**Hose-fed roof and window washing drone, folding for transport**

**Who and why**
- Cleaning firms of two to five people who now hire lifts or rope crews.
- They arrive in a van with a pressure washer. One person must set up and pack away without tools.

**Volume and cost**
- 300 a year.
- Build cost about €4,500 with battery, without ground pump and hose.

**Size and mass**
- Standing folded: within 700 x 700 x 800 mm.
- Flying: no more than 2.7 m across the blade tips.
- No more than 24 kg with battery, without hose.

**Flying**
- Carries 9 kg of filled hose.
- Full thrust at least twice the weight with that hose.
- 18 minutes a charge on an average job, drawing 3,000 W.
- Runs on 14-cell, 51.8 V packs, to suit customers' chargers.
- Each arm's fold withstands 150 N m, up or down.

**Washing**
- 15 L/min at 200 bar; withstands 290 bar when the water is shut off.
- Hose inlet: M22 x 1.5 pressure-washer thread for a 14 mm spigot.
- Outlet: quarter-inch quick coupler, for customers' lances up to 1.2 m.
- The pilot aims the jet at least 25° up and down in flight, and shuts it off. Loss of power also shuts it.

**Environment**
- Works in its own spray, outdoors.
- The pilot needs the distance to the wall, a live picture, and light at dusk.

**Shop and suppliers**
- We have machining, sheet metal, printing, electronics and assembly. Regular suppliers do castings, forgings, mouldings, formed plastics, extrusions, composites, foam, rubber, springs, gears, heat treatment and plating.

**Design reasoning**

**What the hose and the jet ask for**

The drone may weigh 24 kg. I estimate 23 kg, so with 9 kg of hose it lifts 32 kg. At 200 bar the water leaves at about 200 m/s. At 0.25 kg/s that is 50 N of recoil, which a 32 kg aircraft holds by leaning about 9°.

Six 720 mm rotors have the disc area of four at 880 mm, and might survive a dead motor. They also need two more motors, speed controllers, hinges and locks. The cost aim decides for four, though a lost motor then brings the drone down. A parachute opens too late low down and still lands 23 kg hard, so the manual must demand a cordon on the ground at any height. Whether that is enough, or six rotors are worth their cost, is for the buyer to say and still open. Smaller 700 mm propellers would shorten the arms but take 26% more ideal power for the same thrust. I take 880 mm, with the rotor axes 745 mm from the centre. Neighbouring tips then pass 174 mm apart, and the span is 1,490 + 880 = 2,370 mm.

**Folding into a van**

The hinge pins sit 251 mm from the centre and each arm is 494 mm from pin to rotor axis. Folded level round the deck, the motors would reach 494 - 178 + 52 = 368 mm from the centre, or 736 mm overall. That misses the 700 mm limit, so the arms fold straight down. Now the landing gear must be taller than a hanging arm. Legs splayed by 21° put the pins 577 mm up, and the lowest motor hangs about 24 mm off the ground.

The deck is two 3 mm plates, 52 mm apart, with a milled 7075 block between them at each corner. At 150 N m the plates take a couple of 150 / 0.055 = 2.7 kN, shared by four M4 screws in each.

The plates are phenolic laminate. Carbon is much stiffer but costs several times as much, and the price aim decides against it. The 40 x 2 mm arm tubes are 6061, though laminate would save about 0.5 kg in all. At the socket's mouth the tube sees 131 N m on a section modulus of 2,160 mm³, which is 60 MPa. Laminate has little margin there, and a broken arm drops the drone; 6061 bears it with ease. Laminate, with a modulus near 7 GPa, would also bend about 14 mm at full thrust, which is soft for a flight controller to steer through. At 69 GPa the bend is about 1.4 mm.

**A lock that a wet hand can shut**

A threaded collar over each joint would need several turns and collect grit, and its preload would depend on the hand. I use a toggle: a lever on the block, and a link to a lug on the arm's socket. It snaps 7° past dead centre, and a leaf spring catches it.

The hinge pin lies 27 mm below the tube's axis, so thrust presses the joint's faces together. The toggle takes the downward load, 59 mm above the pin: 150 / 0.059 = 2.5 kN. Over the 8.8 mm² of an M4 thread that is 290 MPa, so the link's rods are hardened 420 stainless. The link is a turnbuckle, M4 against M4 x 0.5. One turn is 0.2 mm, fine enough to set the preload and take up wear.

The hinge has no motor. Its 6 mm pin pinches the arm's ears onto plastic bush flanges, which keeps a hanging arm from swinging.

**Rotors**

In the hover with all the hose each rotor lifts 78 N. The ideal power is about 570 W; with blade losses I count 880 W at 2,800 rpm, or 3.0 N m. An outrunner of 110 rpm/V gives 0.087 N m/A, so 7 N m at 80 A, and is rated at 3 N m. That leaves nothing over in that hover, which takes 3.1 at the full 24 kg, so a motor with a higher rating must be found. At 4,200 rpm thrust would rise by (4,200/2,800)², to 18 kg a rotor; I count on 17. Two sealed 6001 bearings carry the shaft, preloaded by a wave washer.

The blades fold on 8 mm shoulder screws, 32 mm from the axis. They are moulded in PA6-GF30: with 1,200 of each hand a year, the tools cost less than machining or laying up blades. A blade of about 90 g, centred 0.19 m out, pulls 0.09 x 0.19 x 440² = 3.3 kN. Beside its bush that is 21 MPa, and about three times as much at the hole's edge; the wet moulding's fatigue has to be worked out and spin-tested. Foam plates on the tubes hold the folded blades.

**Eighteen minutes**

3,000 W for 18 minutes is 900 Wh. With a fifth held back I need 1,125 Wh, and a 22 Ah pack holds 1,140. It hangs under the deck in a bay open at the rear, held by straps, so changing it needs no tools. The plug on a rear leg is the main switch.

16 mm² leads run from there to a power board between the plates, with a socket for each arm. The flight controller holds the sum of the currents under 250 A after ten seconds. Each arm's leads run in one sleeve through the hinge, low in the bore and near the pin. Folding still draws about 30 mm of it out of the arm, where it slides and needs that much slack. A foam bung round the sleeve keeps spray out of the deck.

**Aiming 200 bar**

A hose to a tilting nozzle stiffens under pressure and loads its drive. I use a rigid swivel instead: a stainless spindle in a milled manifold, fed between two O-rings so that pressure gives no end thrust. The jet's line crosses the tilt axis, so recoil doesn't turn it.

A light 1.2 m lance, filled, needs 1.6 N m, a steel one about 5 N m, and the seals about 1.2 N m. A 5 N m servo, used at a third for steady work, gives 1.7 N m directly, which is too little. Through 17 and 85 teeth it gives 8.3 N m before losses; a 3.5 N m servo would give 5.8, too little for the steel lance's 6.2. Stalled, the servo puts 735 N on a tooth of the sector, or about 350 MPa, which 7075 bears. Its 300° of travel becomes 30° each way.

The manifold's thinnest ring is round the valve's thread, 8 mm inside and 14 mm outside radius. Even if the full 290 bar reached it, it would see about 57 MPa, or some 170 where a drilling breaks in, against 6061's yield of 275. The cartridge valve shuts without current.

All this sits on a bent channel clamped to two cross rails, low between the legs, with the hose eye near the centre. Radar and camera look forward from the battery bay, with a lamp beside the camera. Each motor pod carries a lamp board.

**How the pieces are made**

- Hinge, lock and hub pieces are milled or turned, except the hub's upper plate and the lock's leaf spring, which are laser-cut. Their loads are high and 1,200 a year doesn't repay forging dies.
- Legs, skids, rails and arm tubes are sawn tube with drilled cross holes, joined by milled tees and sockets, so there is no welding to straighten.
- Brackets are laser-cut and bent. The pod's clamp and finned lid are cut from extrusions.
- Pod covers and lenses are moulded, with draft. The canopy is vacuum formed, since 300 a year needs only one raised tool.

**Building and opening it**

The spray unit comes first, on its channel and rails. Then follow legs and skids, the lower plate with hinge blocks and power board, the battery bay, and the side walls. Each arm is finished aside, pinned on and plugged in while the deck is open. Link and lever follow, then the upper plate, the flight electronics and the canopy.

For service, four screws free the canopy. With the flight controller's plate off, a hatch in the upper plate reaches the power board and the arms' plugs. Threading a new arm's leads is easier with the whole upper plate off.

**Against the brief**

- Folded size: met, about 630 x 625 x 703 mm over blade holders and skid sleeves.
- Span: met, 2,370 mm.
- Mass: 23 kg by estimate, from 22.4 kg of parts and about 0.5 kg of leads. That leaves 1 kg; to be weighed.
- Hose: the eye bolt is rated at 75 kg. Thrust is 68 kg by estimate, against 2 x 32 = 64 kg. Should the drone come out at its full 24 kg, twice the weight is 2 x 33 = 66 kg and hardly anything is left over. So this isn't shown until thrust is measured; if it falls short, motors or propellers must grow.
- 18 minutes: just enough on paper at 3,000 W, which the drone draws with 2.5 kg of hose hanging. With half the hose it draws about 3,360 W and is down to a fifth after 16 minutes, so the draw is to be measured on an average job. A pack aged to 90% gives 16 minutes even at 3,000 W, so a larger one has to be looked at. With the whole hose hanging all the time, 81 A empties the pack in about 16 minutes with no reserve. The flight controller therefore counts the charge and warns the pilot at 30% left, here after 11 minutes. That gives a minute and a half to land with a fifth left; landing by itself, it could come down on a pitched roof.
- 51.8 V pack: met.
- 150 N m at the fold: downward, 2.5 kN pushes on the link, which buckles at about 4.6. Upward, the hinge pin takes about 150 / 0.04 = 3.8 kN, or 66 MPa in double shear. Both and the 6061 tube hold by calculation; to be tested.
- 15 L/min at 200 bar: the 1.3 mm orifice suits it; flow to be tested. 290 bar: the manifold meets it by calculation; seals and valve to be proof-tested.
- Inlet: met, M22 x 1.5 bored to 14 mm. Coupler: met for lances up to 1.2 m, light or steel. A steel one of 1.2 m needs about 5 N m besides the seals' 1.2, and the drive gives 5 / 3 x 5 = 8.3 N m steadily, so a quarter of it may go in losses. Stalled, the servo draws about 4.3 A, and the flight electronics on the same supply up to 1.3 A, so that supply gives 6 A.
- Aim: met downward, missed upward. The nozzle tilts 30° from the deck, but recoil makes the drone lean nose-down by about 8° then, and more with less hose. That leaves 22° at most above the horizon, so the range must shift up and the lance's room under the battery bay be worked out again. At 25° down the coupler clears the channel's front edge by more than 8 mm; at the full 30° only 0.2 mm is left, less than bent sheet varies, so the servo must be barred from going that far. Raised by 30°, a 1.2 m lance passes between the front propellers with about 80 mm to each, so long lances are to be tested there for whip. Shut-off without power: met.
- Spray: the deck's joints are sealed, but the battery and its plug hang in the open, and phenolic takes up water at cut edges. A wet pack can burn, so it is bought in a spray-proof housing. The housing's 1.5 mm walls leave 1.5 mm to the bay's posts on each side. The plug has a rubber boot. The motors' open bells let spray onto the windings. Housing, boot, cut edges and motors are to be tested in spray, and the pack's cooling in its housing too.
- Distance and picture: radar and camera give them; whether the radar reads a wall through spray is to be tested. Light: the pod lamps shine down, which helps landing but does little for the wall. The 5 W lamp beside the camera lights that: 500 lm in a 60° cone give about 65 lux at 3 m. What it gives in use, and whether lit spray veils the picture, is to be tested; the pilot can switch it off.
- Setting up without tools: met in layout; one person's handling is to be tried. A lever left open stands in the rotor's disc, so checking the four levers belongs in the pre-flight list. A switch at each lock must also keep the motors from starting until its lever is shut, but never stop them in the air. That guard is missed so far. It has to be worked out where the switch sits out of the spray, how it tells a caught lever from one merely laid down, and how its lead enters the sealed deck.
- Cost: not costed, which must be done before release. Four rotors, phenolic plates, moulded blades, sawn tube and bent sheet serve it; the battery's housing adds to it, and so will the lock switches.

The model that follows doesn't have the lock switches, the raised tilt range or the stronger motors yet, and they hold up its release.

design.py (build123d, millimetres) builds the pieces and their assembly, and ends with product, the parts list, where each made piece names the folder of its shop programs. Its other words: bodies: what moves as one, the first standing still; joins: how the copies of a body hold; joints: a tree, each at 0 in the pose drawn; stops: copies that meet at the end of a range; loops: pins that close a linkage; couples: gears, screws, belts and cables; cables: drawn only; order: each copy with the way it comes from, and how far; show: about six seconds of the product at work; bends: pressed aside as the other moves; carries: the load of its use; yearly: how many are made in a year; spec: the ratings, loads, sizes and flows of such a product; drives: what moves each axis; tools: tool points with their payload; balances: it walks, flies, swims or balances. Part 1 of 4:

FILE: design.py
"""Hose-fed roof and window washing drone with four folding arms, standing folded for transport. The nose points to -y."""

import functools
import math

from build123d import *


# Metric screws: pitch, clearance hole, and the heads of ISO 7380 and ISO 4762 (across, high, key)
PITCH = {3: 0.5, 4: 0.7, 5: 0.8, 6: 1.0}
CLEAR = {3: 3.4, 4: 4.5, 5: 5.5, 6: 6.6}
BUTTON = {3: (5.7, 1.65, 2), 4: (7.6, 2.2, 2.5), 5: (9.5, 2.75, 3), 6: (10.5, 3.3, 4)}
CAP = {3: (5.5, 3, 2.5), 4: (7, 4, 3), 5: (8.5, 5, 4), 6: (10, 6, 5)}
LOCKNUT = {3: (5.5, 2.4, 4), 4: (7, 3.2, 5), 6: (10, 5.2, 7)}  # ISO 10511: across flats, hexagon, whole height
WASHER, LARGE_WASHER = (6.4, 12, 1.6), (6.4, 18, 1.6)  # ISO 7089 and ISO 7093, M6
THIN_NUT = (7, 2.2)  # ISO 4035, M4
LEAD_IN = 0.4
SLIP = 0.1  # play of a tube in its socket
GLUE_PLAY = 0.03  # for retaining compound

# Landing gear. Along a leg, z is measured from the underside of the deck.
SPLAY = 21
LEG_X, LEG_Y = 82, 67
LEG_D, RAIL_D, GEAR_WALL = 20, 16, 1.5
LEG_REACH = 598  # from the deck to the skid's axis
LEG_END = 12  # a leg stops this far short of the deck and of the skid's axis
FITTING_D = 25
LEG_FLANGE = (31, 50, 11)
LEG_SCREWS = [(x, y) for x in (-7, 7) for y in (-19, 19)]
LEG_SOCKET_L, LEG_SOCKET_BOLT = 50, 34
RAIL_AT, RAIL_L = 312, 355
RAIL_TEE = (-10, 18)
RAIL_BOSS_D, RAIL_BOSS, RAIL_STOP, RAIL_BOLT = 22, (18, 38), 16, 28
SKID_L, SKID_TEE_L, SKID_BOSS_D, SKID_BOSS, SKID_TEE_BOLT = 600, 30, 24, (14, 42), 28
SLEEVE_D, SLEEVE_WALL, SLEEVE_L = 34, 7.5, 105

# Deck: two plates with the hinge blocks between them
PLATE_T, DECK_GAP = 3, 52
DECK_Z = SLEEVE_D / 2 + LEG_REACH * math.cos(math.radians(SPLAY))
FLOOR_Z = DECK_Z + PLATE_T
AXIS_Z = FLOOR_Z + DECK_GAP / 2
ROOF_Z = FLOOR_Z + DECK_GAP + PLATE_T
DECK_FLAT, DECK_CORNER, DECK_EAR = 183.5, 222.5, 234
HATCH, KEY_HOLE = (150, 116, 20), 6.6  # the holes let a key at the power board's screws
SPACER_D, SPACER_TAP = 7, 9
SPACERS = [(-70, -160), (70, -160)]  # on each side
WALL_AT, WALL_T, WALL_L = 174.8, 2, 265.4  # the walls butt on the hinge blocks, and are bedded in sealant all round
TAB_AT, TAB_L, TAB_SLOT = 62, 30, (32, 2.3)
STANDOFF_D, STANDOFF_L = 6, 10
GROMMET_HOLE, GROMMET_BORE, GROMMET_D, GROMMET_LIP = 12, 8, 16, 2
NOSE_GROMMET, SIDE_GROMMET, GROMMET_SKIN, GROMMET_LEADS = (-12, -136), (-128, -30), 1, (-2, 2)  # these two are closed by a skin, which each lead pierces

# Canopy: an eight-sided skirt, four corner facets, four gables and a square top set on its corner
CANOPY_WALL, CANOPY_ROUND, CANOPY_DRAFT = 2, 6, 3
CANOPY_FLAT, CANOPY_CORNER = 188, 227  # at the height of the arms' axes
CANOPY_HEM, CANOPY_EAVE, CANOPY_TOP = -27, 63, 99
CANOPY_POINT, CANOPY_PITCH = 163, 28.5
NOTCH_W, NOTCH_TOP = 60, 30
SEAL_T, SEAL_W, SEAL_SQUEEZE = 5, 6, 1.5  # the skirt's draft squeezes the strip back onto the plate, whose edge comes within 1 of the skirt

# Arm hinge. x runs outward from the pin, z up from the tube's axis.
ARM_WAYS = (-135, -45, 45, 135)
PIN_R, PIN_DROP, PIN_D, PIN_PLAY = 251, 27, 6, 0.03
PIN_HEAD, PIN_TAP = (9, 2), 9
FACE = 8  # where block and socket meet
BLOCK, BLOCK_W, BLOCK_WALL, CHEEK = (-76, -16), 58, 6, 9
BLOCK_SCREWS = [(x, y) for x in (-69, -41) for y in (-24.5, 24.5)]
BLOCK_TAP = 8
CHEEK_WINDOW, CHEEK_WINDOW_AT = (34, 24, 7), -52
STUB_D, HINGE_BORE, BORE_CHAMFER, STUB_FILLET = 46, 34, 1, 3.2
KNUCKLE_W, KNUCKLE_R, EAR_RELIEF = 19, 7, 15
TAIL = (9, 15)  # the folded arm's stop, behind and below the pin
BUSH_D, BUSH_L, BUSH_FLANGE = 8, 10, (12, 1)
EAR_GAP, EAR_W, EAR_R, EAR_END, EAR_CHAMFER = KNUCKLE_W + 2 * BUSH_FLANGE[1], 31, 7, 24, 0.8  # the chamfers lead the ears onto the bushes' plastic flanges, which they pinch
SOCKET_D, SOCKET_END, SOCKET_LIP, SOCKET_FILLET = 47, 64, 13, 5.2
RIB_W, RIB_DEPTH, SLIT, SLIT_SAW, SLIT_SAW_AT = 14, 33, 1.5, 50, (46, -43)
SOCKET_SCREWS = [(46, -27.5), (57, -27.5)]
ARM_BOLTS = (20, 47)
FACE_RING, FACE_GROOVE = (38, 1.5), (2.1, 1.15)
TUBE_D, TUBE_WALL = 40, 2
BUNG_D, BUNG_T, BUNG_AT, BUNG_SLIT = 35, 5, -21, 1.5  # in the hinge block's bore, it keeps spray out of the deck with the arm up or down
FOLD_STOP = 90 + math.degrees(math.atan2(*TAIL) - math.asin(EAR_R / math.hypot(*TAIL)))  # the socket's underside meets the block's tail
FOLDS = (91, 89.5, FOLD_STOP, FOLD_STOP)

# Arm lock: lever, link and arm make a toggle that snaps 7 degrees past dead centre, where the lever rests on the socket's lug and a spring catch holds it.
# 150 N m downward put 2.5 kN into it: 270 MPa in the ribbed lever, 290 MPa in the link's threads, and a bow that takes 0.7 of the 7 degrees.
LEVER_PIVOT, LINK_PIVOT = (1, 31), (16, 32.5)
LUG_W, LUG_R, LUG_NOSE, LUG_END, LUG_FOOT = 10, 4.5, 7, 22, 28
LEVER_ARM, LEVER_L, LEVER_W, LEVER_TIP_W, LEVER_TAPER = 66, 91, 18, 11, (22, 48)
LEVER_UNDER, LEVER_T, LEVER_NOTCH, LEVER_FLANK, LEVER_FILLET, LEVER_RISE = 5, 4.5, 3, 10, 3.2, 5
LEVER_RIB, LEVER_FORK = (3.2, 0.2), 25  # the rib's underside over each pin, and the end of the room for both lugs
LEVER_PIN_D, LINK_PIN_D, SPRING_PIN_GRIP, SPRING_PIN_PLAY, LINK_EYE_BORE = 4, 3, 0.04, 0.1, 3.2  # ISO 8752: tight in the forks, free in the eyes
LINK_T, LINK_D, LINK_EYE, LINK_EYE_CHAMFER, LINK_FLATS, LINK_SLOT, LINK_SLOT_FLOOR = 3, 4, 7, 1.2, 8, 3.2, 27.5
# The link is a turnbuckle: two eye rods in a sleeve, M4 at the lever and M4 x 0.5 at the arm, so that one turn of the sleeve is 0.2.
# At assembly, and after wear, it is lengthened until the lever takes 30 N to shut (700 N on the joint), and its nut is locked.
LINK_L = 50.95  # just reaching through dead centre, without that preload of two turns
LINK_SLEEVE, LINK_SLEEVE_AF, LINK_SLEEVE_TAP, LINK_ENGAGED, LINK_FINE, LINK_THREAD = (12, 30), 6, 8.5, 6, 0.5, 10  # from the lever's pin
# The catch is a leaf on the lever's flank. Its flare rides over the end of the arm's link pin, which then stands in its eye; a finger under the flare frees it
# The eye clears that end where it stands free of the lug, at the 3.5 of an unsprung ISO 8752 pin
CATCH_T, CATCH_STRIP, CATCH_END, CATCH_HEAD, CATCH_EYE, CATCH_SCREWS, CATCH_TAP = 0.5, (2, 9), 26.5, 9, 4.2, (16.5, 23), 6.5
CATCH_FLARE_AT, CATCH_FLARE, CATCH_FLARE_R, CATCH_FLARE_L, CATCH_PIN = 2.5, 35, 2, 4, (-6, 12)
SIDE_PLAY, RUN_PLAY = 0.1, 0.05

# Motor pod. x runs outward from the rotor's axis, z up from the tube's axis.
ROTOR_R = 745
POD_X = ROTOR_R - PIN_R
TUBE_END = -72
SPLIT = 0.5  # half the gap between body and clamp
SADDLE, SADDLE_W, SADDLE_CLEAR = (-140, -60), 46, 21
SEAT_Z, SEAT_T, SEAT_W, POD_END, POD_END_R, POD_BLEND = 28, 5, 54, 40, 12, 8
POD_ROOM, POD_ROOM_R = (-55, 37, 48), 9
TUB, TUB_W, TUB_TOP, TUB_FLOOR, TUB_WALL, TUB_CORNER = (-160, -60), 42, 40, 24, 3, 10
LID_SCREWS = [(x, y) for x in (-155.5, -64.5) for y in (-16.5, 16.5)]
LID_T, LID_TAP, FIN_T, FIN_H, FIN_PITCH, FINS = 2, 7, 1.5, 5, 4.6, 6
WIRE_HOLE_D, WIRE_HOLE_X, PHASE_NOTCH, LIGHT_WAY = 22, -112, (16, 30.5), (-67.5, 5)
FERRULE_BORE, FERRULE_FOOT = 19, 13  # a hollow dowel: it sets the pod upright and in its place on the tube, lines both wire holes and passes an XT60
DRAIN_X, DRAIN_D, LENS_DRAIN_D = 6, 3, 2
POD_EAR_R, POD_EAR_T, POD_FILLET, CLAMP_EAR_T = 5, 8, 5.2, 6
CLAMP_SCREWS = [(x, y) for x in (-128, -84) for y in (-27.5, 27.5)]
COVER_SCREWS = [(x, y) for x in (-43, 14) for y in (-32, 32)]
COVER_WALL, COVER_EAR_T, COVER_BANDS, BAND_W, BAND_H = 2, 3, (-43, -2, 14), 6, 1.2
LENS_X, LENS_BOSS, LENS_DROP, LENS_D, LENS_FLANGE, LENS_H, LENS_WALL = -22, (35, 31), 31, 22, 25, 8.5, 1.5
LIGHT_BOARD, LIGHT_BOARD_R, LIGHT_HOLES, LIGHT_HOLE_D, LIGHT_DROP, LIGHT_BOSS_D, LIGHT_PILOT = (48, 18), 3, 40, 2.4, 19, 5.5, (1.8, 5.5)
BOARD_T = 1.6
ESC, ESC_NECK = (72, 32, TUB_TOP - TUB_FLOOR), (10, 12)

# Outrunner 9616, 36 slots and 42 magnets
BASE_D, BASE_T, BASE_PILOT, BASE_BOSS_D, BASE_FLOOR, TOWER_D, DRUM_WALL = 98, 3, (34, 1.5), 70, 35, 34, 3
BASE_VENTS, BASE_VENT_D, BASE_VENT_R = 12, 8, 42.5
BASE_DRAIN, BASE_DRAIN_Z = (4, 8), BASE_FLOOR - 0.5  # across and deep; spray that falls through the bell leaves the ring pocket on each side, under the winding
MOTOR_PCD = 45
STATOR_D, STATOR_BORE, STATOR_YOKE, STATOR, SLOTS, TOOTH_W, SHOE = 96, 62, 70, (39, 55), 36, 3.4, (6.6, 1.4)
COIL, COIL_W, COIL_END = (36.5, 46), 6, 3
AIR_GAP, MAGNETS, MAGNET_T, MAGNET_W = 0.5, 42, 2, 6
BELL_D, RING = 105, (38, 60)
RING_BORE = STATOR_D + 2 * (AIR_GAP + MAGNET_T)
BEARING_BORE, BEARING_D, BEARING_W, BEARING_RING, BEARING_STEP = 12, 28, 8, 17.1, 23  # 6001
BEARINGS = (30, 47)
WAVE_D, WAVE_BORE, WAVE_T, WAVE_H = 27.6, 23, 0.3, 1.4  # as fitted; it is 3.4 high when free
BELL_SPIGOT, BELL_WEB, BELL_BOSS_D, BELL_BOSS, BELL_NECK_D = 58, (61, 64), 38, (56.5, 69), 16
BELL_WINDOWS, BELL_WINDOW, SPOKE_W = 6, (23, 45), 8
SHAFT_HEAD, SHAFT_TAP, SHAFT_WASHER = (16, 2), 12, (15, 1)
SHAFT_SEAT_D, SHAFT_SEAT = 12.03, 56  # s6; from here up it is pressed into the bell, whose bore has the lead-in

# Propeller. The blades are paired by mass, and each rotor is balanced with its propeller on.
HUB_PCD, HUB_T, HUB_POST, HUB_POST_R, HUB_PLATE_T = 26, 5, (30, 40), 4.2, 4
BLADE_PIVOT, BLADE_HOLE, ROOT_R, ROOT_L, ROOT_T, HUB_END_R = 32, 8.1, 16, 24, 10, 12
ROOT_FAIRING = (24, 10)  # long, degrees
BLADE_BUSH = (8.05, 12, ROOT_T)
BLADE_WASHER, BLADE_SPRING = (8.4, 24, 2), (8.4, 15, 0.8, 1.9)  # DIN 137 B as fitted; it is 3 high when free, and takes up the scatter of root and washers
SHOULDER, SHOULDER_THREAD = 25, 11  # ISO 7379: the shoulder ends 0.1 below the hub, so that the nut tightens on it and not on the ears
ROOT_SEAT = HUB_T + BLADE_SPRING[3] + BLADE_WASHER[2]
HUB_H = ROOT_SEAT + ROOT_T + BLADE_WASHER[2]
BLADE_Z = BELL_BOSS[1] + ROOT_SEAT + ROOT_T / 2
BLADE_WALL, BLADE_RIB = 3.8, 3.2  # the root is cored from both faces, under its washers, and the neck from below, between two ribs that run unbroken from the eye into the blade
NECK_POCKET, NECK_RIBS = [(ROOT_L, -9), (48, -12.5), (100, -11), (100, 17), (48, 15.5), (ROOT_L, 11.5)], (-3, 5.5)
BLADE_LAND, MOULD_DRAFT = 1.3, 1.5  # the trailing edge's thickness
# From the pivot: leading edge, trailing edge, pitch angle, thickness, share of it above the chord
BLADE_ROWS = [(ROOT_L - 3, 14.5, -14.5, 0, 9, 0.5), (30, 15.5, -16, 2, 9, 0.5), (48, 19, -23, 11, 7.6, 0.6), (75, 24, -35, 19, 5.6, 0.8), (110, 27, -39, 18, 4.4, 0.9),
              (160, 27, -34, 14, 4.4, 0.8), (215, 25, -27, 11, 4.2, 0.75), (270, 23, -21, 9.5, 3.8, 0.75), (320, 20, -17, 8, 3.2, 0.75), (360, 17, -14, 7, 2.8, 0.75),
              (388, 11, -13, 6.5, 2.4, 0.7), (408, -4, -12, 6, 1.9, 0.6)]
POST_CORNER = (BLADE_PIVOT - HUB_POST[0] / 2 + HUB_POST_R, HUB_POST[1] / 2 - HUB_POST_R)
BLADE_FOLD = 90 + math.degrees(math.acos((ROOT_R + HUB_POST_R) / math.hypot(*POST_CORNER)) - math.atan2(POST_CORNER[1], POST_CORNER[0]))  # the root meets the hub's post
ROTOR_TURNS = (2.5, 2.5, 0, -3)
HANDS = (1, -1, 1, -1)  # anticlockwise from above, or clockwise

# Foam blade holder. x runs from the tube toward the blades.
HOLDER = [(-52, -36), (115, -36), (115, 84), (55, 84), (-34, 38), (-54, 2)]
HOLDER_SLOT = ((65.5, -22), (104, 71))
HOLDER_T, HOLDER_GRIP, HOLDER_THROAT, HOLDER_NOTCH = 15, 1, 2, (7, 50)
HOLDER_AT, HOLDER_TURNS = (240, 244, 236, 236), (-19, -26, -16, -14)
HOLDER_FREE, HOLDER_GATE = 108, (83, 87)  # slid back to the shut lever and turned, it lets the blades' thin tips out through a slit between these radii

# Battery bay, radar and camera
POST_W, POST_L, POST_TAP = 10, 140, 10
POSTS = [(x, y) for y in (-107, 107) for x in (-76, 76)]
BAY_Z = DECK_Z - POST_L
BAY_W, BAY_L = 162, 224
BAY_FRONT_T, BAY_FRONT_H, BAY_CHAMFER = 2, 141, 6
BAY_FRONT_Z = DECK_Z - 1 - BAY_FRONT_H
BAY_FRONT_SCREWS = (22, 118)
BAY_SLOTS = [(63, 58, 80, 11), (44, 58, 54, 12)]  # off centre, high, long, wide
FLOOR_SLOTS, FLOOR_SLOT = (-44, -15, 15, 44), (170, 16)
BATTERY, BATTERY_Y = (139, 213, 108), 5.5  # 14 cells, 22 Ah, over a spray-proof housing with walls of 1.5
STRAPS, STRAP_W, STRAP_T, STRAP_SLOT = (-22, 22), 20, 1.2, 4  # two go round the pack, a third goes lengthwise and closes its way out
BATTERY_FRONT = BATTERY_Y - BATTERY[1] / 2
PAD, PAD_X, PAD_Z = (22, 96, 12), 25, 57  # the pack is pushed home against two of these, and squeezes them by 1
RADAR, RADAR_Z, RADAR_GAP = (50, 22, 48), 30, 7
RADAR_SOCKET, RADAR_SOCKET_SIZE, RADAR_PLUG = (-14, 22), (8, 4), (10, 30)  # M8, beside and in front of the camera
BRACKET_T, BRACKET_R, BRACKET_Z, BRACKET_H, BRACKET_DEPTH = 2, 2, 28, 80, 29
RADAR_SCREWS, RADAR_SCREW_OUT = (36, 73), 21
BRACKET_BOLTS, CAMERA_SCREWS = [(-10, 45), (10, 45)], [(-9, 97), (9, 97)]
CAMERA, CAMERA_LENS = (28, 12, 18), (13, 6)
LAMP, LAMP_LENS, LAMP_AT, LAMP_SCREWS, LAMP_GROMMET = (32, 14, 20), (16, 2), (48, 110), [(37, 110), (59, 110)], (48, -124)  # it lights the wall; its two leads come straight down

# Spray unit. In the channel z is measured from its top; in the manifold, y and z from the tilt axis.
RAIL_Z = DECK_Z - RAIL_AT * math.cos(math.radians(SPLAY))
CHANNEL_W, CHANNEL_L, CHANNEL_H, CHANNEL_T, CHANNEL_R, RAIL_DROP, CHANNEL_CHAMFER = 95, 196, 31, 2, 2, 18, 12
CHANNEL_Z = RAIL_Z + RAIL_DROP
COLLAR_R, COLLAR_END, COLLAR_T, COLLAR_SCREWS, COLLAR_CLAMP, COLLAR_SLIT = 13, 21, 8, [(-8.5, 8.5), (8.5, 8.5)], 15.5, 2
TILT_Y, TILT_H, TILT_RANGE = -19, 58, 30
MANIFOLD, MANIFOLD_HEAD, MANIFOLD_END, MANIFOLD_CHAMFER = (10.5, 42.5), 14, 48, 6
MANIFOLD_X = sum(MANIFOLD) / 2
MANIFOLD_SCREWS, VALVE_Y = (-7, 11), 34
VALVE_THREAD, VALVE_ROOM, VALVE_SEAT = (16, 1.5, 10), (14.5, 31), (10, 41)
VALVE_RING, VALVE_GROOVE, VALVE_RING_AT, VALVE_WASHER = (7, 1.5), 7.6, 37.5, (16.7, 24, 1.5)  # the nose's O-ring parts inlet from outlet, a bonded seal shuts the mouth
PORT, WATER_D = (13.16, 1.337, 11), 5  # G1/4, ISO 228
INLET, INLET_HEX, INLET_BORE, INLET_HOLE = (22, 1.5, 14), (24, 8), (14, 10), 29  # M22 x 1.5, 14 mm spigot, as on pressure washers
BONDED_SEAL = (13.74, 20.57, 2.03)
SPINDLE_D, SPINDLE_BACK, SPINDLE_FLAT, JOURNAL_D, JOURNAL_PLAY = 26, -13.5, 11, 12, 0.03
SWIVEL_BORE, SWIVEL_BUSH, SWIVEL_FLANGE = 12.1, (14, 6), (20, 1)  # two bushes carry the spindle, which keeps clear of the bore that seals
SWIVEL_RELIEF, RELIEF_RAMP = 14.6, 14  # the drilling opens into this recess, whose ramps lead the O-ring past it
SPINDLE_TAP, PLUG_TAP, FOOT_TAP, PORT_CORE = 8, 8, 9, (11.8, 13.5)
PIPE_RELIEF, INLET_RELIEF = (1, 2), (1, 2.5)  # of their threads: deep, wide
SPINDLE_SHOULDER, SPINDLE_END = MANIFOLD[0] - SWIVEL_FLANGE[1] - SIDE_PLAY, MANIFOLD[1] + SWIVEL_FLANGE[1] + SIDE_PLAY
SWIVEL_RING, SWIVEL_GROOVE, SWIVEL_RING_AT, FEED_GROOVE = (9, 1.5), 9.6, 7.2, (9.6, 5)
RING_ROOM, BACK_UP_T = 2, 1  # each groove holds an O-ring and, on its dry side, a PTFE back-up ring
PIPE_THREAD, PIPE_D, PIPE_BORE, PIPE_END = (*PORT[:2], 9), 14, 6, 64
COUPLER_HEX, COUPLER_D, COUPLER_L, COUPLER_BORE = (17, 10), 21, 38, (11.8, 16)  # quarter-inch quick coupler
ORIFICE, JET_HEAD, FAN_SLOT = (1.3, 3), (15, 6), (2, 2.5)  # a fan of 15 L/min at 200 bar, with a head to pull it by; the lance plugs in here in its place
LATCH_AT, LATCH_BALL, LATCH_BALLS = 7, 3, 6  # the coupler's balls drop into the nozzle's groove
# The servo turns the spindle through a pinion and a sector, 5 to 1. Of its 5 N m a third is for steady use, which gives 7 N m at the spindle after losses:
# a lance of 1.2 m, filled, asks 1.6 N m (a steel one 5), and the seals 1.2 N m at 200 bar
MODULE, PRESSURE_ANGLE, BACKLASH, PINION_TEETH, WHEEL_TEETH, SECTOR_TEETH, PINION_T, SECTOR_T = 0.8, 20, 0.06, 17, 85, 19, 7, 6
PINION_WAY, SECTOR_PILOT, SECTOR_PCD, SECTOR_TAP, SECTOR_DOWEL = 115, (8, 4), 18, 7, (4, 10)  # the pinion lies so many degrees down and back from the pipe
PINION_AT = tuple(-MODULE * (PINION_TEETH + WHEEL_TEETH) / 2 * f(math.radians(PINION_WAY)) for f in (math.cos, math.sin))
SERVO, SERVO_UP, SERVO_AXIS, SERVO_EARS, SERVO_HOLES = (40.4, 20, 38), 10, 10.1, (54.5, 2.5), (49.5, 10)
SERVO_COLLAR, SERVO_HOLE_D, SERVO_X, SERVO_TAP = (13, 1.6), 4.4, -31.6, 6
SPLINE_TEETH, SPLINE_D, SPLINE_ROOT, SPLINE_H, SPLINE_PROUD = 25, 5.9, 5.4, 3.8, 0.2  # the standard servo spline
SERVO_MID, SERVO_H = SERVO[0] / 2 - SERVO_AXIS, round(TILT_H + PINION_AT[1], 1)
SERVO_POST = (10, 8, SERVO_H + SERVO[1] / 2)
SERVO_POSTS = [(SERVO_X - SERVO_POST[0] / 2, TILT_Y + PINION_AT[0] + SERVO_MID + way * SERVO_HOLES[0] / 2) for way in (-1, 1)]
EYE_AT, EYE = (-8, 20), (36, 20, 13)  # the hose hangs here, under the centre of mass

# Electronics
POWER_BOARD, POWER_T, POWER_BOARD_R, POWER_HOLES, POWER_HOLE_D, POWER_TURN = 110, 2, 5, 94, 3.2, 45
BATTERY_PADS = [(-33, 18), (-18, 33)]  # plus, minus
XT60, XT60_AT, XT60_PINS, BATTERY_PAD_D = (16, 24, 8), 42, (44.6, 7.2, 2.7), 6.5  # its pins: from the centre, apart, hole
HEADERS = {"radar": (-36, -24), "camera": (-24, -36), "servo": (-47, 17), "valve": (-47, 31), "controller": (33, -33), "lamp": (-12, -36), "lamp return": (-12, -24)}
LIGHT_PADS = -12
POWER_WIRE, MAIN_WIRE, PHASE_WIRE, SIGNAL_WIRE, THIN_WIRE = 4.5, 8, 3.5, 3, 2.4
LOOM_D, LOOM_DROP, WIRE_BEND = 11, 8.5, 4  # the braided sleeve over an arm's leads; it runs low, near the pin and under the arm's bolts; the bends' radius in diameters
ARM_LEADS = ((-2.3, -1, POWER_WIRE), (2.3, -1, POWER_WIRE), (0, 2.2, SIGNAL_WIRE))  # in the sleeve: across, up, diameter
CONTROLLER_PLATE, CONTROLLER_HOLES, FLIGHT_CONTROLLER, TAPE_T = (72, 152, 2), (56, 136), (50, 78, 20), 2
RECEIVER, RECEIVER_AT = (41, 51, 12), (118, 0)
ANTENNA, ANTENNA_AT = (56, 16), (0, 118)
PLUG_D, PLUG_L, PLUG_AT, TIE_W = 16, 64, 195, 4.8  # each pole is measured over its rubber boot, 1 thick

BOTTOM = (Align.CENTER, Align.CENTER, Align.MIN)
TOP = (Align.CENTER, Align.CENTER, Align.MAX)


def polar(length, angle):
    return length * math.cos(math.radians(angle)), length * math.sin(math.radians(angle))


def turned_by(point, angle):
    """A point of the plane, turned about the origin."""
    return tuple(Vector(*point).rotate(Axis.Z, angle))[:2]


def facing(point, way):
    """A place whose z points that way."""
    return Plane(origin=point, z_dir=way).location


def span(x0, x1, y0, y1, mode=Mode.ADD):
    """A rectangle between its sides."""
    with Locations(((x0 + x1) / 2, (y0 + y1) / 2)):
        Rectangle(abs(x1 - x0), abs(y1 - y0), mode=mode)


def spin(*profile, mode=Mode.ADD):
    """A profile of (radius, z), revolved about z."""
    with BuildSketch(Plane.XZ) as section:
        Polygon(*profile, align=None)
    revolve(section.sketch, Axis.Z, mode=mode)


def bore(point, way, d, depth):
    """A flat-bottomed hole from a point along a way."""
    with Locations(facing(point, way)):
        Cylinder(d / 2, depth, align=BOTTOM, mode=Mode.SUBTRACT)


def drilled(point, way, d, depth):
    """A hole that ends in the drill's point."""
    bore(point, way, d, depth)
    with Locations(facing(Vector(point) + Vector(way).normalized() * depth, way)):
        Cone(d / 2, 0, 0.3 * d, align=BOTTOM, mode=Mode.SUBTRACT)


def tapped(point, way, d, depth):
    """A blind thread, with its core hole three pitches deeper."""
    drilled(point, way, d - PITCH[d], depth + 3 * PITCH[d])
    bore(point, way, d, depth)


def lead_in(point, way, d, size=LEAD_IN):
    """The chamfer at the mouth of a bore."""
    with Locations(facing(point, way)):
        Cone(d / 2 + size, d / 2 - size, 2 * size, align=BOTTOM, mode=Mode.SUBTRACT)


def on_circle(sketch, radius):
    """The corners where ribs meet a round section."""
    inner = [v for v in sketch.vertices() if abs(math.hypot(v.X, v.Y) - radius) < 1e-3]
    return [v for v in inner if abs(v.Y) > 1e-3]


def make_tube(d, wall, length, holes=()):
    """A sawn tube along z from 0, with cross holes (z, way, diameter)."""
    with BuildPart() as tube:
        with BuildSketch():
            Circle(d / 2)
            Circle(d / 2 - wall, mode=Mode.SUBTRACT)
        extrude(amount=length)
        for z, way, hole in holes:
            bore(Vector(0, 0, z) - Vector(way) * d, way, hole, 2 * d)
    return tube.part


# ---------------------------------------------------------------- deck and canopy

POWER_STANDOFFS = [turned_by((x * POWER_HOLES / 2, y * POWER_HOLES / 2), POWER_TURN) for x in (-1, 1) for y in (-1, 1)]
CONTROLLER_STANDOFFS = [(x * CONTROLLER_HOLES[0] / 2, y * CONTROLLER_HOLES[1] / 2) for x in (-1, 1) for y in (-1, 1)]
DECK_SPACERS = [turned_by(p, 90 * k) for k in range(4) for p in SPACERS]
DECK_SCREWS = [turned_by((PIN_R + x, y), way) for way in ARM_WAYS for x, y in BLOCK_SCREWS]
GEAR_SCREWS = [(side * (LEG_X + x), end * LEG_Y + y) for side in (1, -1) for end in (-1, 1) for x, y in LEG_SCREWS]
GROMMETS = [*(turned_by(p, POWER_TURN) for p in BATTERY_PADS), NOSE_GROMMET, SIDE_GROMMET, LAMP_GROMMET]


def octagon(flat, corner, mode=Mode.ADD):
    x = corner * math.sqrt(2) - flat
    Polygon(*[turned_by(p, 90 * k) for k in range(4) for p in ((-x, -flat), (x, -flat))], align=None, mode=mode)


def deck_outline():
    """What both plates share: the outline with an ear on each hinge block, screw holes, and slots for the side walls."""
    with BuildSketch() as plan:
        octagon(DECK_FLAT, DECK_CORNER)
        for way in ARM_WAYS[:2]:
            Rectangle(2 * DECK_EAR, BLOCK_W, rotation=way)
        fillet(plan.vertices(), 2)
        with Locations(*DECK_SCREWS):
            Circle(CLEAR[4] / 2, mode=Mode.SUBTRACT)
        with Locations(*DECK_SPACERS):
            Circle(CLEAR[3] / 2, mode=Mode.SUBTRACT)
        with PolarLocations(WALL_AT, 4):
            with Locations((0, -TAB_AT), (0, TAB_AT)):
                SlotOverall(*TAB_SLOT, rotation=90, mode=Mode.SUBTRACT)
    return plan.sketch


def make_lower_plate():
    with BuildPart() as plate:
        extrude(deck_outline(), PLATE_T)
        for d, places in ((CLEAR[4], GEAR_SCREWS + POSTS), (CLEAR[3], POWER_STANDOFFS), (GROMMET_HOLE, GROMMETS)):
            with Locations(*places):
                Hole(d / 2)
    return plate.part


def make_upper_plate():
    with BuildPart() as plate:
        extrude(deck_outline(), PLATE_T)
        with BuildSketch():
            RectangleRounded(*HATCH)
            with Locations(*CONTROLLER_STANDOFFS):
                Circle(CLEAR[3] / 2)
            with Locations(*[(x, y) for x, y in POWER_STANDOFFS if abs(y) > HATCH[1] / 2]):
                Circle(KEY_HOLE / 2)
        extrude(amount=PLATE_T, mode=Mode.SUBTRACT)
    return plate.part


def make_side_wall():
    with BuildPart() as wall:
        with BuildSketch() as plan:
            Rectangle(WALL_L, DECK_GAP)
            with Locations((-TAB_AT, 0), (TAB_AT, 0)):
                Rectangle(TAB_L, DECK_GAP + 2 * PLATE_T - 0.6)
            fillet(plan.vertices(), 1)
            Circle(CLEAR[3] / 2, mode=Mode.SUBTRACT)
        extrude(amount=WALL_T)
    return wall.part


def make_deck_spacer():
    with BuildPart() as spacer:
        Cylinder(SPACER_D / 2, DECK_GAP, align=BOTTOM)
        chamfer(spacer.edges().filter_by(GeomType.CIRCLE), LEAD_IN)
        tapped((0, 0, 0), (0, 0, 1), 3, SPACER_TAP)
        tapped((0, 0, DECK_GAP), (0, 0, -1), 3, SPACER_TAP)
    return spacer.part


@functools.cache
def canopy_body(wall):
    """The canopy filled in, less a wall; it runs on below the hem. z is measured from the arms' axes."""
    lean = math.tan(math.radians(CANOPY_DRAFT))
    eave = CANOPY_FLAT - CANOPY_EAVE * lean
    facets = [((CANOPY_FLAT, 0), (1, lean), 0), ((CANOPY_CORNER, 0), (1, lean), 45),
              ((CANOPY_POINT, CANOPY_TOP), (CANOPY_TOP - CANOPY_EAVE, eave - CANOPY_POINT), 0),
              ((CANOPY_POINT / math.sqrt(2), CANOPY_TOP), polar(1, 90 - CANOPY_PITCH), 45)]
    with BuildPart() as body:
        with Locations((0, 0, CANOPY_TOP - CANOPY_ROUND)):
            Box(3 * CANOPY_FLAT, 3 * CANOPY_FLAT, CANOPY_TOP - CANOPY_HEM + 20, align=TOP)
        for (r, z), (out, up), first in facets:
            for k in range(4):
                normal = Vector(*polar(out, first + 90 * k), up).normalized()
                split(bisect_by=Plane(Vector(*polar(r, first + 90 * k), z) - normal * CANOPY_ROUND, z_dir=normal), keep=Keep.BOTTOM)
        offset(amount=CANOPY_ROUND - wall, kind=Kind.ARC)
    return body.part


def make_canopy():
    with BuildPart() as canopy:
        add(canopy_body(0))
        add(canopy_body(CANOPY_WALL), mode=Mode.SUBTRACT)
        split(bisect_by=Plane.XY.offset(CANOPY_HEM))
        with BuildSketch(Plane.XY.offset(NOTCH_TOP)):
            with PolarLocations(CANOPY_CORNER, 4, 45):
                Rectangle(30, NOTCH_W)
        extrude(amount=CANOPY_HEM - NOTCH_TOP, mode=Mode.SUBTRACT)
        for k in range(4):
            bore((*polar(CANOPY_FLAT + 5, 90 * k), 0), (*polar(-1, 90 * k), 0), CLEAR[3], 12)
    return canopy.part


def make_canopy_seal():
    inward = CANOPY_WALL + (ROOF_Z - AXIS_Z) * math.tan(math.radians(CANOPY_DRAFT)) - SEAL_SQUEEZE
    with BuildPart() as seal:
        with BuildSketch() as plan:
            octagon(CANOPY_FLAT - inward, CANOPY_CORNER - inward)
            octagon(CANOPY_FLAT - inward - SEAL_W, CANOPY_CORNER - inward - SEAL_W, mode=Mode.SUBTRACT)
            fillet(plan.vertices(), 2 * CANOPY_ROUND)
        extrude(amount=SEAL_T)
    return seal.part


# ---------------------------------------------------------------- arm hinge and lock

def make_hinge_block():
    back, front = BLOCK
    heel, crest = -PIN_DROP - KNUCKLE_R, LEVER_PIVOT[1] + LUG_R
    with BuildPart() as block:
        with BuildSketch(Plane.YZ.offset(front)) as stub:
            Circle(STUB_D / 2)
            span(-KNUCKLE_W / 2, KNUCKLE_W / 2, heel, 0)
            span(-LUG_W / 2, LUG_W / 2, 0, crest)
            fillet(on_circle(stub.sketch_local, STUB_D / 2), STUB_FILLET)
        extrude(amount=FACE - front)
        noses = block.edges().filter_by(Axis.Y).group_by(Axis.X)[-1].sort_by(Axis.Z)
        fillet(noses[0], KNUCKLE_R)
        fillet(block.edges().filter_by(Axis.Y).group_by(Axis.X)[-1].sort_by(Axis.Z)[-1], LUG_NOSE)
        with BuildSketch(Plane.YZ.offset(front)):
            span(-KNUCKLE_W / 2, KNUCKLE_W / 2, -PIN_DROP - TAIL[1], heel)
        extrude(amount=-TAIL[0] - front)
        with BuildSketch():
            span(back, front, -BLOCK_W / 2, BLOCK_W / 2)
            span(back, front - BLOCK_WALL, CHEEK - BLOCK_W / 2, BLOCK_W / 2 - CHEEK, mode=Mode.SUBTRACT)
        extrude(amount=DECK_GAP / 2, both=True)
        with BuildSketch(Plane.XZ):
            with Locations((CHEEK_WINDOW_AT, 0)):
                RectangleRounded(*CHEEK_WINDOW)
        extrude(amount=BLOCK_W, both=True, mode=Mode.SUBTRACT)
        for side in (-1, 1):  # room for the socket's ears
            with BuildSketch(Plane.XZ.offset(side * KNUCKLE_W / 2)):
                with Locations((FACE, -PIN_DROP)):
                    SlotCenterToCenter(2 * FACE, EAR_RELIEF)
            extrude(amount=side * BLOCK_W / 2, mode=Mode.SUBTRACT)
        bore((FACE, 0, 0), (-1, 0, 0), HINGE_BORE, FACE - front + BLOCK_WALL)
        lead_in((FACE, 0, 0), (-1, 0, 0), HINGE_BORE, BORE_CHAMFER)
        bore((0, -BLOCK_W, -PIN_DROP), (0, 1, 0), BUSH_D, 2 * BLOCK_W)
        bore((LEVER_PIVOT[0], -BLOCK_W, LEVER_PIVOT[1]), (0, 1, 0), LEVER_PIN_D + SPRING_PIN_PLAY, 2 * BLOCK_W)
        for x, y in BLOCK_SCREWS:
            for side in (-1, 1):
                tapped((x, y, side * DECK_GAP / 2), (0, 0, -side), 4, BLOCK_TAP)
    return block.part


def make_arm_socket():
    heel, crest = -PIN_DROP - EAR_R, LINK_PIVOT[1] + LUG_R
    with BuildPart() as socket:
        for width, low, high, end in ((RIB_W, -RIB_DEPTH, 0, SOCKET_END), (EAR_W, heel, 0, EAR_END), (LUG_W, 0, crest, LUG_END)):
            with BuildSketch(Plane.YZ.offset(FACE)) as section:
                Circle(SOCKET_D / 2)
                span(-width / 2, width / 2, low, high)
                fillet(on_circle(section.sketch_local, SOCKET_D / 2), SOCKET_FILLET)
            extrude(amount=end - FACE)
        with BuildSketch(Plane.XZ):  # round the link's lug
            span(FACE, LUG_END, LUG_FOOT, crest + 1)
            lug_outline(LINK_PIVOT, (FACE, LUG_FOOT), (LUG_END, LUG_FOOT), LUG_R, Mode.SUBTRACT)
        extrude(amount=LUG_W, both=True, mode=Mode.SUBTRACT)
        for side in (-1, 1):  # ears
            with BuildSketch(Plane.XZ.offset(side * EAR_GAP / 2)):
                span(0, FACE, heel, EAR_R - PIN_DROP)
                with Locations((0, -PIN_DROP)):
                    Circle(EAR_R)
            extrude(amount=side * (EAR_W - EAR_GAP) / 2)
        with BuildSketch(Plane.XY.offset(heel)):  # lead-in between the ears' tips
            Polygon(*[(x - EAR_R, side * (EAR_GAP / 2 + EAR_CHAMFER - x)) for x, side in ((0, -1), (EAR_CHAMFER, -1), (EAR_CHAMFER, 1), (0, 1))], align=None)
        extrude(amount=2 * EAR_R, mode=Mode.SUBTRACT)
        with BuildSketch(Plane.XZ):
            span(FACE, LUG_END, LINK_SLOT_FLOOR, crest + 1)
        extrude(amount=LINK_SLOT / 2, both=True, mode=Mode.SUBTRACT)
        bore((FACE, 0, 0), (1, 0, 0), HINGE_BORE, SOCKET_END)
        lead_in((FACE, 0, 0), (1, 0, 0), HINGE_BORE, BORE_CHAMFER)
        bore((SOCKET_LIP, 0, 0), (1, 0, 0), TUBE_D + SLIP, SOCKET_END)
        lead_in((SOCKET_END, 0, 0), (-1, 0, 0), TUBE_D + SLIP)
        with BuildSketch(Plane.YZ.offset(FACE)):  # O-ring groove
            Circle(FACE_RING[0] / 2 + FACE_GROOVE[0])
            Circle(FACE_RING[0] / 2, mode=Mode.SUBTRACT)
        extrude(amount=FACE_GROOVE[1], mode=Mode.SUBTRACT)
        with BuildSketch(Plane.XZ):  # the slit ends as the saw leaves it
            with Locations((SLIT_SAW_AT[0] + SLIT_SAW, SLIT_SAW_AT[1])):
                SlotCenterToCenter(2 * SLIT_SAW, SLIT_SAW)
        extrude(amount=SLIT / 2, both=True, mode=Mode.SUBTRACT)
        holes = [(0, -PIN_DROP, PIN_D), (*LINK_PIVOT, LINK_PIN_D), *((x, 0, CLEAR[4]) for x in ARM_BOLTS), *((x, z, 3) for x, z in SOCKET_SCREWS)]
        for x, z, d in holes:
            bore((x, SOCKET_D, z), (0, -1, 0), d, 2 * SOCKET_D)
        for x, z in SOCKET_SCREWS:
            bore((x, 0, z), (0, 1, 0), CLEAR[3], SOCKET_D)
    return socket.part


def make_hinge_pin():
    """Along z, the head's underside at 0. It ends short of the far ear, so that its screw draws the ears onto the bushes."""
    r, head, end = (PIN_D - PIN_PLAY) / 2, PIN_HEAD[0] / 2, 0.3 - EAR_W
    with BuildPart() as pin:
        spin((0, end), (r - 0.3, end), (r, end + 0.3), (r, 0), (head, 0), (head, PIN_HEAD[1] - 0.6), (head - 0.6, PIN_HEAD[1]), (0, PIN_HEAD[1]))
        tapped((0, 0, end), (0, 0, 1), 4, PIN_TAP)
    return pin.part


LEVER_PIN = polar(LEVER_ARM, -LEVER_RISE)
LINK_SHUT = math.degrees(math.asin((LEVER_UNDER - LUG_R - LEVER_PIN[1]) / LINK_L))  # the link's angle to the handle, with the lever on its rest
CATCH_PIN_AT = (LEVER_PIN[0] - polar(LINK_L, LINK_SHUT)[0], LEVER_UNDER - LUG_R)
FLANK = Vector(LEVER_TAPER[1] - LEVER_TAPER[0], (LEVER_TIP_W - LEVER_W) / 2).normalized()
CATCH = Plane((LEVER_TAPER[0], LEVER_W / 2, 0), x_dir=FLANK, z_dir=(-FLANK.Y, FLANK.X, 0))  # on the lever's tapered flank; y points down
CATCH_HOLES = [(x, -sum(CATCH_STRIP) / 2) for x in CATCH_SCREWS]
CATCH_EYE_AT = ((CATCH_PIN_AT[0] - LEVER_TAPER[0]) / FLANK.X, -CATCH_PIN_AT[1])


def lever_side():
    """The lever seen from the side: a strip with a lug round each pin, and a rib between them."""
    with BuildSketch() as side:
        span(-LUG_R, LEVER_L, LEVER_UNDER, LEVER_UNDER + LEVER_T)
        Polygon((0, LEVER_RIB[0]), (LEVER_PIN[0], LEVER_RIB[1]), (LEVER_PIN[0], LEVER_UNDER), (0, LEVER_UNDER), align=None)
        for (x, z), back in (((0, 0), LUG_R), (LEVER_PIN, LEVER_FLANK)):
            lug_outline((x, z), (x - back, LEVER_UNDER), (x + LEVER_FLANK, LEVER_UNDER), -LUG_R)
        fillet([v for v in side.vertices() if 0 < v.Y < LEVER_UNDER + 1 and 0 < v.X < LEVER_L], LEVER_FILLET)
    return side.sketch


def make_lock_lever():
    """x runs from its pivot along the handle."""
    with BuildPart() as lever:
        extrude(Plane.XZ * lever_side(), LEVER_W / 2, both=True)
        with BuildSketch() as plan:
            half = [(-LUG_R, LEVER_W / 2), (LEVER_TAPER[0], LEVER_W / 2), (LEVER_TAPER[1], LEVER_TIP_W / 2), (LEVER_L, LEVER_TIP_W / 2)]
            Polygon(*[(x, -y) for x, y in half], *half[::-1], align=None)
            fillet(plan.vertices().group_by(Axis.X)[-1], 2)
            with Locations((LEVER_NOTCH - LEVER_FLANK, 0)):
                RectangleRounded(2 * LEVER_FLANK, LUG_W + 2 * SIDE_PLAY, 2.2, mode=Mode.SUBTRACT)
        extrude(amount=2 * LEVER_FLANK, both=True, mode=Mode.INTERSECT)
        with BuildSketch(Plane.XY.offset(LEVER_UNDER)) as fork:  # room for the block's lug and the socket's
            span(-LEVER_FLANK, LEVER_FORK, -LUG_W / 2 - SIDE_PLAY, LUG_W / 2 + SIDE_PLAY)
            fillet(fork.vertices(), LEVER_FILLET)
        extrude(amount=-2 * LEVER_FLANK, mode=Mode.SUBTRACT)
        with BuildSketch():  # the link's fork
            span(LEVER_ARM - 2 * LEVER_FLANK, LEVER_L, -LINK_SLOT / 2, LINK_SLOT / 2)
        extrude(amount=-2 * LEVER_FLANK, mode=Mode.SUBTRACT)
        for (x, z), d in (((0, 0), LEVER_PIN_D), (LEVER_PIN, LINK_PIN_D)):
            bore((x, LEVER_W, z), (0, -1, 0), d, 2 * LEVER_W)
        for at in CATCH_HOLES:
            tapped(CATCH.from_local_coords(at), -CATCH.z_dir, 3, CATCH_TAP)
    return lever.part


def lug_outline(centre, left, right, rise, mode=Mode.ADD):
    """An eye round a pin, with straight flanks to two feet. Its crown lies so far above the pin, or below it."""
    touch, r = [], abs(rise)
    for foot, hand in ((left, -rise / r), (right, rise / r)):
        reach, way = math.dist(foot, centre), math.degrees(math.atan2(foot[1] - centre[1], foot[0] - centre[0]))
        touch.append(Vector(centre) + Vector(polar(r, way + hand * math.degrees(math.acos(r / reach)))))
    with BuildLine() as edge:
        Polyline(touch[0], left, right, touch[1])
        ThreePointArc(touch[1], (centre[0], centre[1] + rise), touch[0])
    make_face(edge.line.edges(), mode=mode)


LINK_REACH, LINK_EYE_REACH = LINK_L - LINK_SLEEVE[1] + LINK_ENGAGED, LINK_SLEEVE[0] + LINK_ENGAGED


def eye_rod(reach):
    """Along z from its eye, whose pin lies along y."""
    r, rod, cut = LINK_EYE / 2, LINK_D / 2, LINK_EYE_CHAMFER
    with BuildPart() as link:
        spin((0, -r), (r - cut, -r), (r, cut - r), (r, r - cut), (rod, 2 * r - rod - cut), (rod, reach - LEAD_IN), (rod - LEAD_IN, reach), (0, reach))
        with BuildSketch(Plane.XY.offset(-r)):
            Rectangle(2 * LINK_EYE, 2 * LINK_EYE)
            Rectangle(LINK_EYE + 1, LINK_T, mode=Mode.SUBTRACT)
        extrude(amount=r + LINK_FLATS, mode=Mode.SUBTRACT)
        bore((0, -r, 0), (0, 1, 0), LINK_EYE_BORE, LINK_EYE)
    return link.part


def make_lock_link():
    return eye_rod(LINK_REACH)


def make_link_eye():
    return eye_rod(LINK_EYE_REACH)


def make_link_sleeve():
    """The coarse thread starts at z = 0, the fine one at the other end."""
    length = LINK_SLEEVE[1] - LINK_SLEEVE[0]
    with BuildPart() as sleeve:
        with BuildSketch():
            RegularPolygon(LINK_SLEEVE_AF / 2, 6, major_radius=False)
        extrude(amount=length)
        bore((0, 0, 0), (0, 0, 1), LINK_D - PITCH[LINK_D], length)
        bore((0, 0, 0), (0, 0, 1), LINK_D, LINK_SLEEVE_TAP)
        bore((0, 0, length), (0, 0, -1), LINK_D, LINK_SLEEVE_TAP)
    return sleeve.part


def catch_outline(foot):
    """The catch's blank, with its head running down to foot."""
    with BuildSketch() as plan:
        span(CATCH_EYE_AT[0], CATCH_END, -CATCH_STRIP[1], -CATCH_STRIP[0])
        span(CATCH_EYE_AT[0] - CATCH_HEAD / 2, CATCH_EYE_AT[0] + CATCH_HEAD / 2, -CATCH_STRIP[1], foot)
        fillet([v for v in plan.vertices() if v.Y < 0], 1.5)
        with Locations(*CATCH_HOLES):
            Circle(CLEAR[3] / 2, mode=Mode.SUBTRACT)
        with Locations(CATCH_EYE_AT):
            Circle(CATCH_EYE / 2, mode=Mode.SUBTRACT)
    return plan.sketch


def make_lock_catch():
    with BuildPart() as catch:
        extrude(catch_outline(CATCH_FLARE_AT), CATCH_T)
        revolve(catch.faces().sort_by(Axis.Y)[-1], Axis((0, CATCH_FLARE_AT, CATCH_T + CATCH_FLARE_R), (1, 0, 0)), CATCH_FLARE)
        extrude(catch.faces().filter_by(GeomType.PLANE).sort_by(Axis.Y)[-1], CATCH_FLARE_L)
    return catch.part


def make_arm_tube():
    """Along z from its inner end; +x is its top."""
    with BuildPart() as tube:
        add(make_tube(TUBE_D, TUBE_WALL, POD_X + TUBE_END - SOCKET_LIP, [(x - SOCKET_LIP, (0, 1, 0), CLEAR[4]) for x in ARM_BOLTS]))
        bore((0, 0, POD_X + WIRE_HOLE_X - SOCKET_LIP), (1, 0, 0), WIRE_HOLE_D + SLIP, TUBE_D)
    return tube.part


def make_tube_bung():
    """It is slipped over the arm's loom by its slit, which the bore squeezes shut; +x is its top."""
    with BuildPart() as bung:
        with BuildSketch():
            Circle(BUNG_D / 2)
            with Locations((-LOOM_DROP, 0)):
                Circle(LOOM_D / 2, mode=Mode.SUBTRACT)
            span(-BUNG_D, -LOOM_DROP, -BUNG_SLIT / 2, BUNG_SLIT / 2, mode=Mode.SUBTRACT)
        extrude(amount=BUNG_T)
    return bung.part


# ---------------------------------------------------------------- motor pod

def pod_ears(screws, wall):
    """Ears round screws that stand off a wall, each blended into it."""
    for x, y in screws:
        side, rise = math.copysign(1, y), abs(y) - wall - POD_FILLET
        foot = math.sqrt((POD_EAR_R + POD_FILLET) ** 2 - rise ** 2)
        neck = POD_EAR_R / (POD_EAR_R + POD_FILLET)
        left, right = [(x + way * foot * neck, y - side * rise * neck) for way in (-1, 1)]
        with BuildLine() as edge:
            Polyline((x - foot, side * wall), (x - foot, side * (wall - 1)), (x + foot, side * (wall - 1)), (x + foot, side * wall))
            TangentArc((x + foot, side * wall), right, tangent=(-1, 0))
            ThreePointArc(right, (x, y + side * POD_EAR_R), left)
            TangentArc((x - foot, side * wall), left, tangent=(1, 0))
        make_face(edge.line.edges())


MOTOR_SCREWS = [polar(MOTOR_PCD / 2, 45 + 90 * k) for k in range(4)]
HUB_SCREWS = [polar(HUB_PCD / 2, 45 + 90 * k) for k in range(4)]

def make_pod_body():
    half = [(TUB[0], TUB_W / 2), (SADDLE[0] - POD_BLEND, TUB_W / 2), (SADDLE[0], SADDLE_W / 2), (SADDLE[1] - POD_BLEND, SADDLE_W / 2), (SADDLE[1], SEAT_W / 2), (POD_END, SEAT_W / 2)]
    with BuildPart() as body:
        with BuildSketch(Plane.XY.offset(SPLIT)) as plan:
            Polygon(*[(x, -y) for x, y in half], *half[::-1], align=None)
            fillet(plan.vertices().group_by(Axis.X)[-1], POD_END_R)
            fillet([v for v in plan.vertices() if TUB[0] + 1 < v.X < 0], 6)
        extrude(amount=SEAT_Z - SPLIT)
        with BuildSketch(Plane.XY.offset(SPLIT)):
            pod_ears(CLAMP_SCREWS, SADDLE_W / 2)
            pod_ears(COVER_SCREWS, SEAT_W / 2)
        extrude(amount=POD_EAR_T)
        with BuildSketch(Plane.XY.offset(SEAT_Z)):
            span(*TUB, -TUB_W / 2, TUB_W / 2)
        extrude(amount=TUB_TOP - SEAT_Z)
        with BuildSketch(Plane.XY.offset(TUB_FLOOR)) as tub:  # the speed controller's room
            span(TUB[0] + TUB_WALL, TUB[1] - TUB_WALL, TUB_WALL - TUB_W / 2, TUB_W / 2 - TUB_WALL)
            chamfer(tub.vertices(), TUB_CORNER)
            fillet(tub.vertices(), POD_FILLET)
        extrude(amount=TUB_TOP, mode=Mode.SUBTRACT)
        with BuildSketch(Plane.XY.offset(PHASE_NOTCH[1])):
            span(TUB[1] - TUB_CORNER, TUB[1], -PHASE_NOTCH[0] / 2, PHASE_NOTCH[0] / 2)
        extrude(amount=TUB_TOP, mode=Mode.SUBTRACT)
        with BuildSketch():
            span(TUB[0], SADDLE[0], -SEAT_W, SEAT_W)
        extrude(amount=SADDLE_CLEAR, mode=Mode.SUBTRACT)
        with BuildSketch() as room:
            span(*POD_ROOM[:2], -POD_ROOM[2] / 2, POD_ROOM[2] / 2)
            fillet(room.vertices(), POD_ROOM_R)
        extrude(amount=SEAT_Z - SEAT_T, mode=Mode.SUBTRACT)
        bore((SADDLE[0], 0, 0), (1, 0, 0), TUBE_D, -SADDLE[0])
        for x, d in ((WIRE_HOLE_X, WIRE_HOLE_D), LIGHT_WAY):
            bore((x, 0, 0), (0, 0, 1), d, TUB_TOP)
        for d, places in ((BASE_PILOT[0], [(0, 0)]), (CLEAR[4], MOTOR_SCREWS), (4, CLAMP_SCREWS), (3, COVER_SCREWS)):
            for x, y in places:
                bore((x, y, 0), (0, 0, 1), d, SEAT_Z)
        for x, y in LID_SCREWS:
            tapped((x, y, TUB_TOP), (0, 0, -1), 3, LID_TAP)
    return body.part


def make_pod_ferrule():
    r, hole, top = (WIRE_HOLE_D - GLUE_PLAY) / 2, FERRULE_BORE / 2, TUB_FLOOR - FERRULE_FOOT
    with BuildPart() as ferrule:
        spin((hole + LEAD_IN, 0), (r - LEAD_IN, 0), (r, LEAD_IN), (r, top), (hole, top), (hole, LEAD_IN))
    return ferrule.part


def clamp_section():
    """The extrusion that the pod's clamp is cut from."""
    reach = CLAMP_SCREWS[1][1] + POD_EAR_R + 1
    with BuildSketch() as section:
        Circle(SADDLE_W / 2)
        span(-reach, reach, -SPLIT - CLAMP_EAR_T, 0)
        Circle(TUBE_D / 2, mode=Mode.SUBTRACT)
        span(-reach, reach, -SPLIT, reach, mode=Mode.SUBTRACT)
    return section.sketch


def make_pod_clamp():
    with BuildPart() as clamp:
        extrude(Plane.YZ.offset(SADDLE[0]) * clamp_section(), SADDLE[1] - SADDLE[0], dir=(1, 0, 0))
        with BuildSketch():
            span(*SADDLE, -SADDLE_W / 2 - 0.2, SADDLE_W / 2 + 0.2)
            pod_ears(CLAMP_SCREWS, SADDLE_W / 2 + 0.2)
            with Locations(*CLAMP_SCREWS):
                Circle(CLEAR[4] / 2, mode=Mode.SUBTRACT)
        extrude(amount=-SADDLE_W, mode=Mode.INTERSECT)
    return clamp.part


def lid_section():
    """The finned extrusion that the controller's lid is cut from."""
    with BuildSketch() as section:
        span(-TUB_W / 2, TUB_W / 2, 0, LID_T)
        with Locations((0, LID_T)):
            with GridLocations(FIN_PITCH, 0, FINS, 1):
                Rectangle(FIN_T, FIN_H, align=(Align.CENTER, Align.MIN))
        fillet([v for v in section.vertices() if v.Y > LID_T / 2], 0.5)
    return section.sketch


def make_controller_lid():
    with BuildPart() as lid:
        extrude(Plane.YZ.offset(TUB[0]) * lid_section(), TUB[1] - TUB[0], dir=(1, 0, 0))
        with Locations(*LID_SCREWS):
            Hole(CLEAR[3] / 2)
    return lid.part


@functools.cache
def cover_body(wall):
    """The pod's cover filled in, or with a wall the room inside it. Its rim lies on z = 0."""
    mouth, neck, r = SADDLE[1] + 0.5, SADDLE_W / 2, SEAT_W / 2 - wall
    with BuildPart() as body:
        with BuildSketch() as profile:
            start = [(mouth - 20, 0), (mouth - 20, neck - wall), (mouth, neck - wall), (mouth + 1.2, neck - wall + 0.1)] if wall else [(mouth, 0), (mouth, neck - COVER_WALL), (mouth + 0.3, neck)]
            bands = [] if wall else [p for x in COVER_BANDS for p in ((x - BAND_W / 2 - BAND_H, r), (x - BAND_W / 2, r + BAND_H), (x + BAND_W / 2, r + BAND_H), (x + BAND_W / 2 + BAND_H, r))]
            Polygon(*(start + [(mouth + POD_BLEND + wall / 2, r)] + bands + [(POD_END - wall - 2, r), (POD_END - wall, 2.5), (POD_END - wall, 0)])[::-1], align=None)
            fillet(profile.vertices().group_by(Axis.X)[-2], POD_END_R - wall)
        revolve(axis=Axis.X, revolution_arc=-180)
        with Locations((LENS_X, 0, wall - LENS_DROP)):
            Cone(LENS_BOSS[1] / 2 - wall, LENS_BOSS[0] / 2 - wall, LENS_DROP - LIGHT_DROP + 4, align=BOTTOM)
        if not wall:
            for x, y in COVER_SCREWS:
                with BuildSketch():
                    with Locations((x, y - math.copysign(POD_EAR_R, y))):
                        SlotCenterToCenter(2 * POD_EAR_R, 2 * POD_EAR_R, rotation=90)
                extrude(amount=-COVER_EAR_T, taper=MOULD_DRAFT)
    return body.part


@functools.cache
def cover_room():
    """The room inside the cover, with the hole for the lens and the drain."""
    with BuildPart() as room:
        add(cover_body(COVER_WALL))
        with Locations((LENS_X, 0, -LENS_DROP)):
            Cone(LENS_D / 2, LENS_D / 2 + 0.05, COVER_WALL, align=BOTTOM)
        with Locations((DRAIN_X, 0, -SEAT_W / 2 - 0.5)):
            Cone(DRAIN_D / 2, DRAIN_D / 2 + 0.15, 2 * COVER_WALL, align=BOTTOM)
    return room.part


def make_pod_cover():
    with BuildPart() as cover:
        add(cover_body(0))
        add(cover_room(), mode=Mode.SUBTRACT)
        with Locations((LENS_X - LIGHT_HOLES / 2, 0, -LIGHT_DROP), (LENS_X + LIGHT_HOLES / 2, 0, -LIGHT_DROP)):
            Cone(LIGHT_BOSS_D / 2 + 0.2, LIGHT_BOSS_D / 2, SEAT_W / 2 - LIGHT_DROP - 1, align=TOP)
            Cone(LIGHT_PILOT[0] / 2 - 0.05, LIGHT_PILOT[0] / 2, LIGHT_PILOT[1], align=TOP, mode=Mode.SUBTRACT)
        for x, y in COVER_SCREWS:
            bore((x, y, 0), (0, 0, -1), CLEAR[3], COVER_EAR_T)
    return cover.part
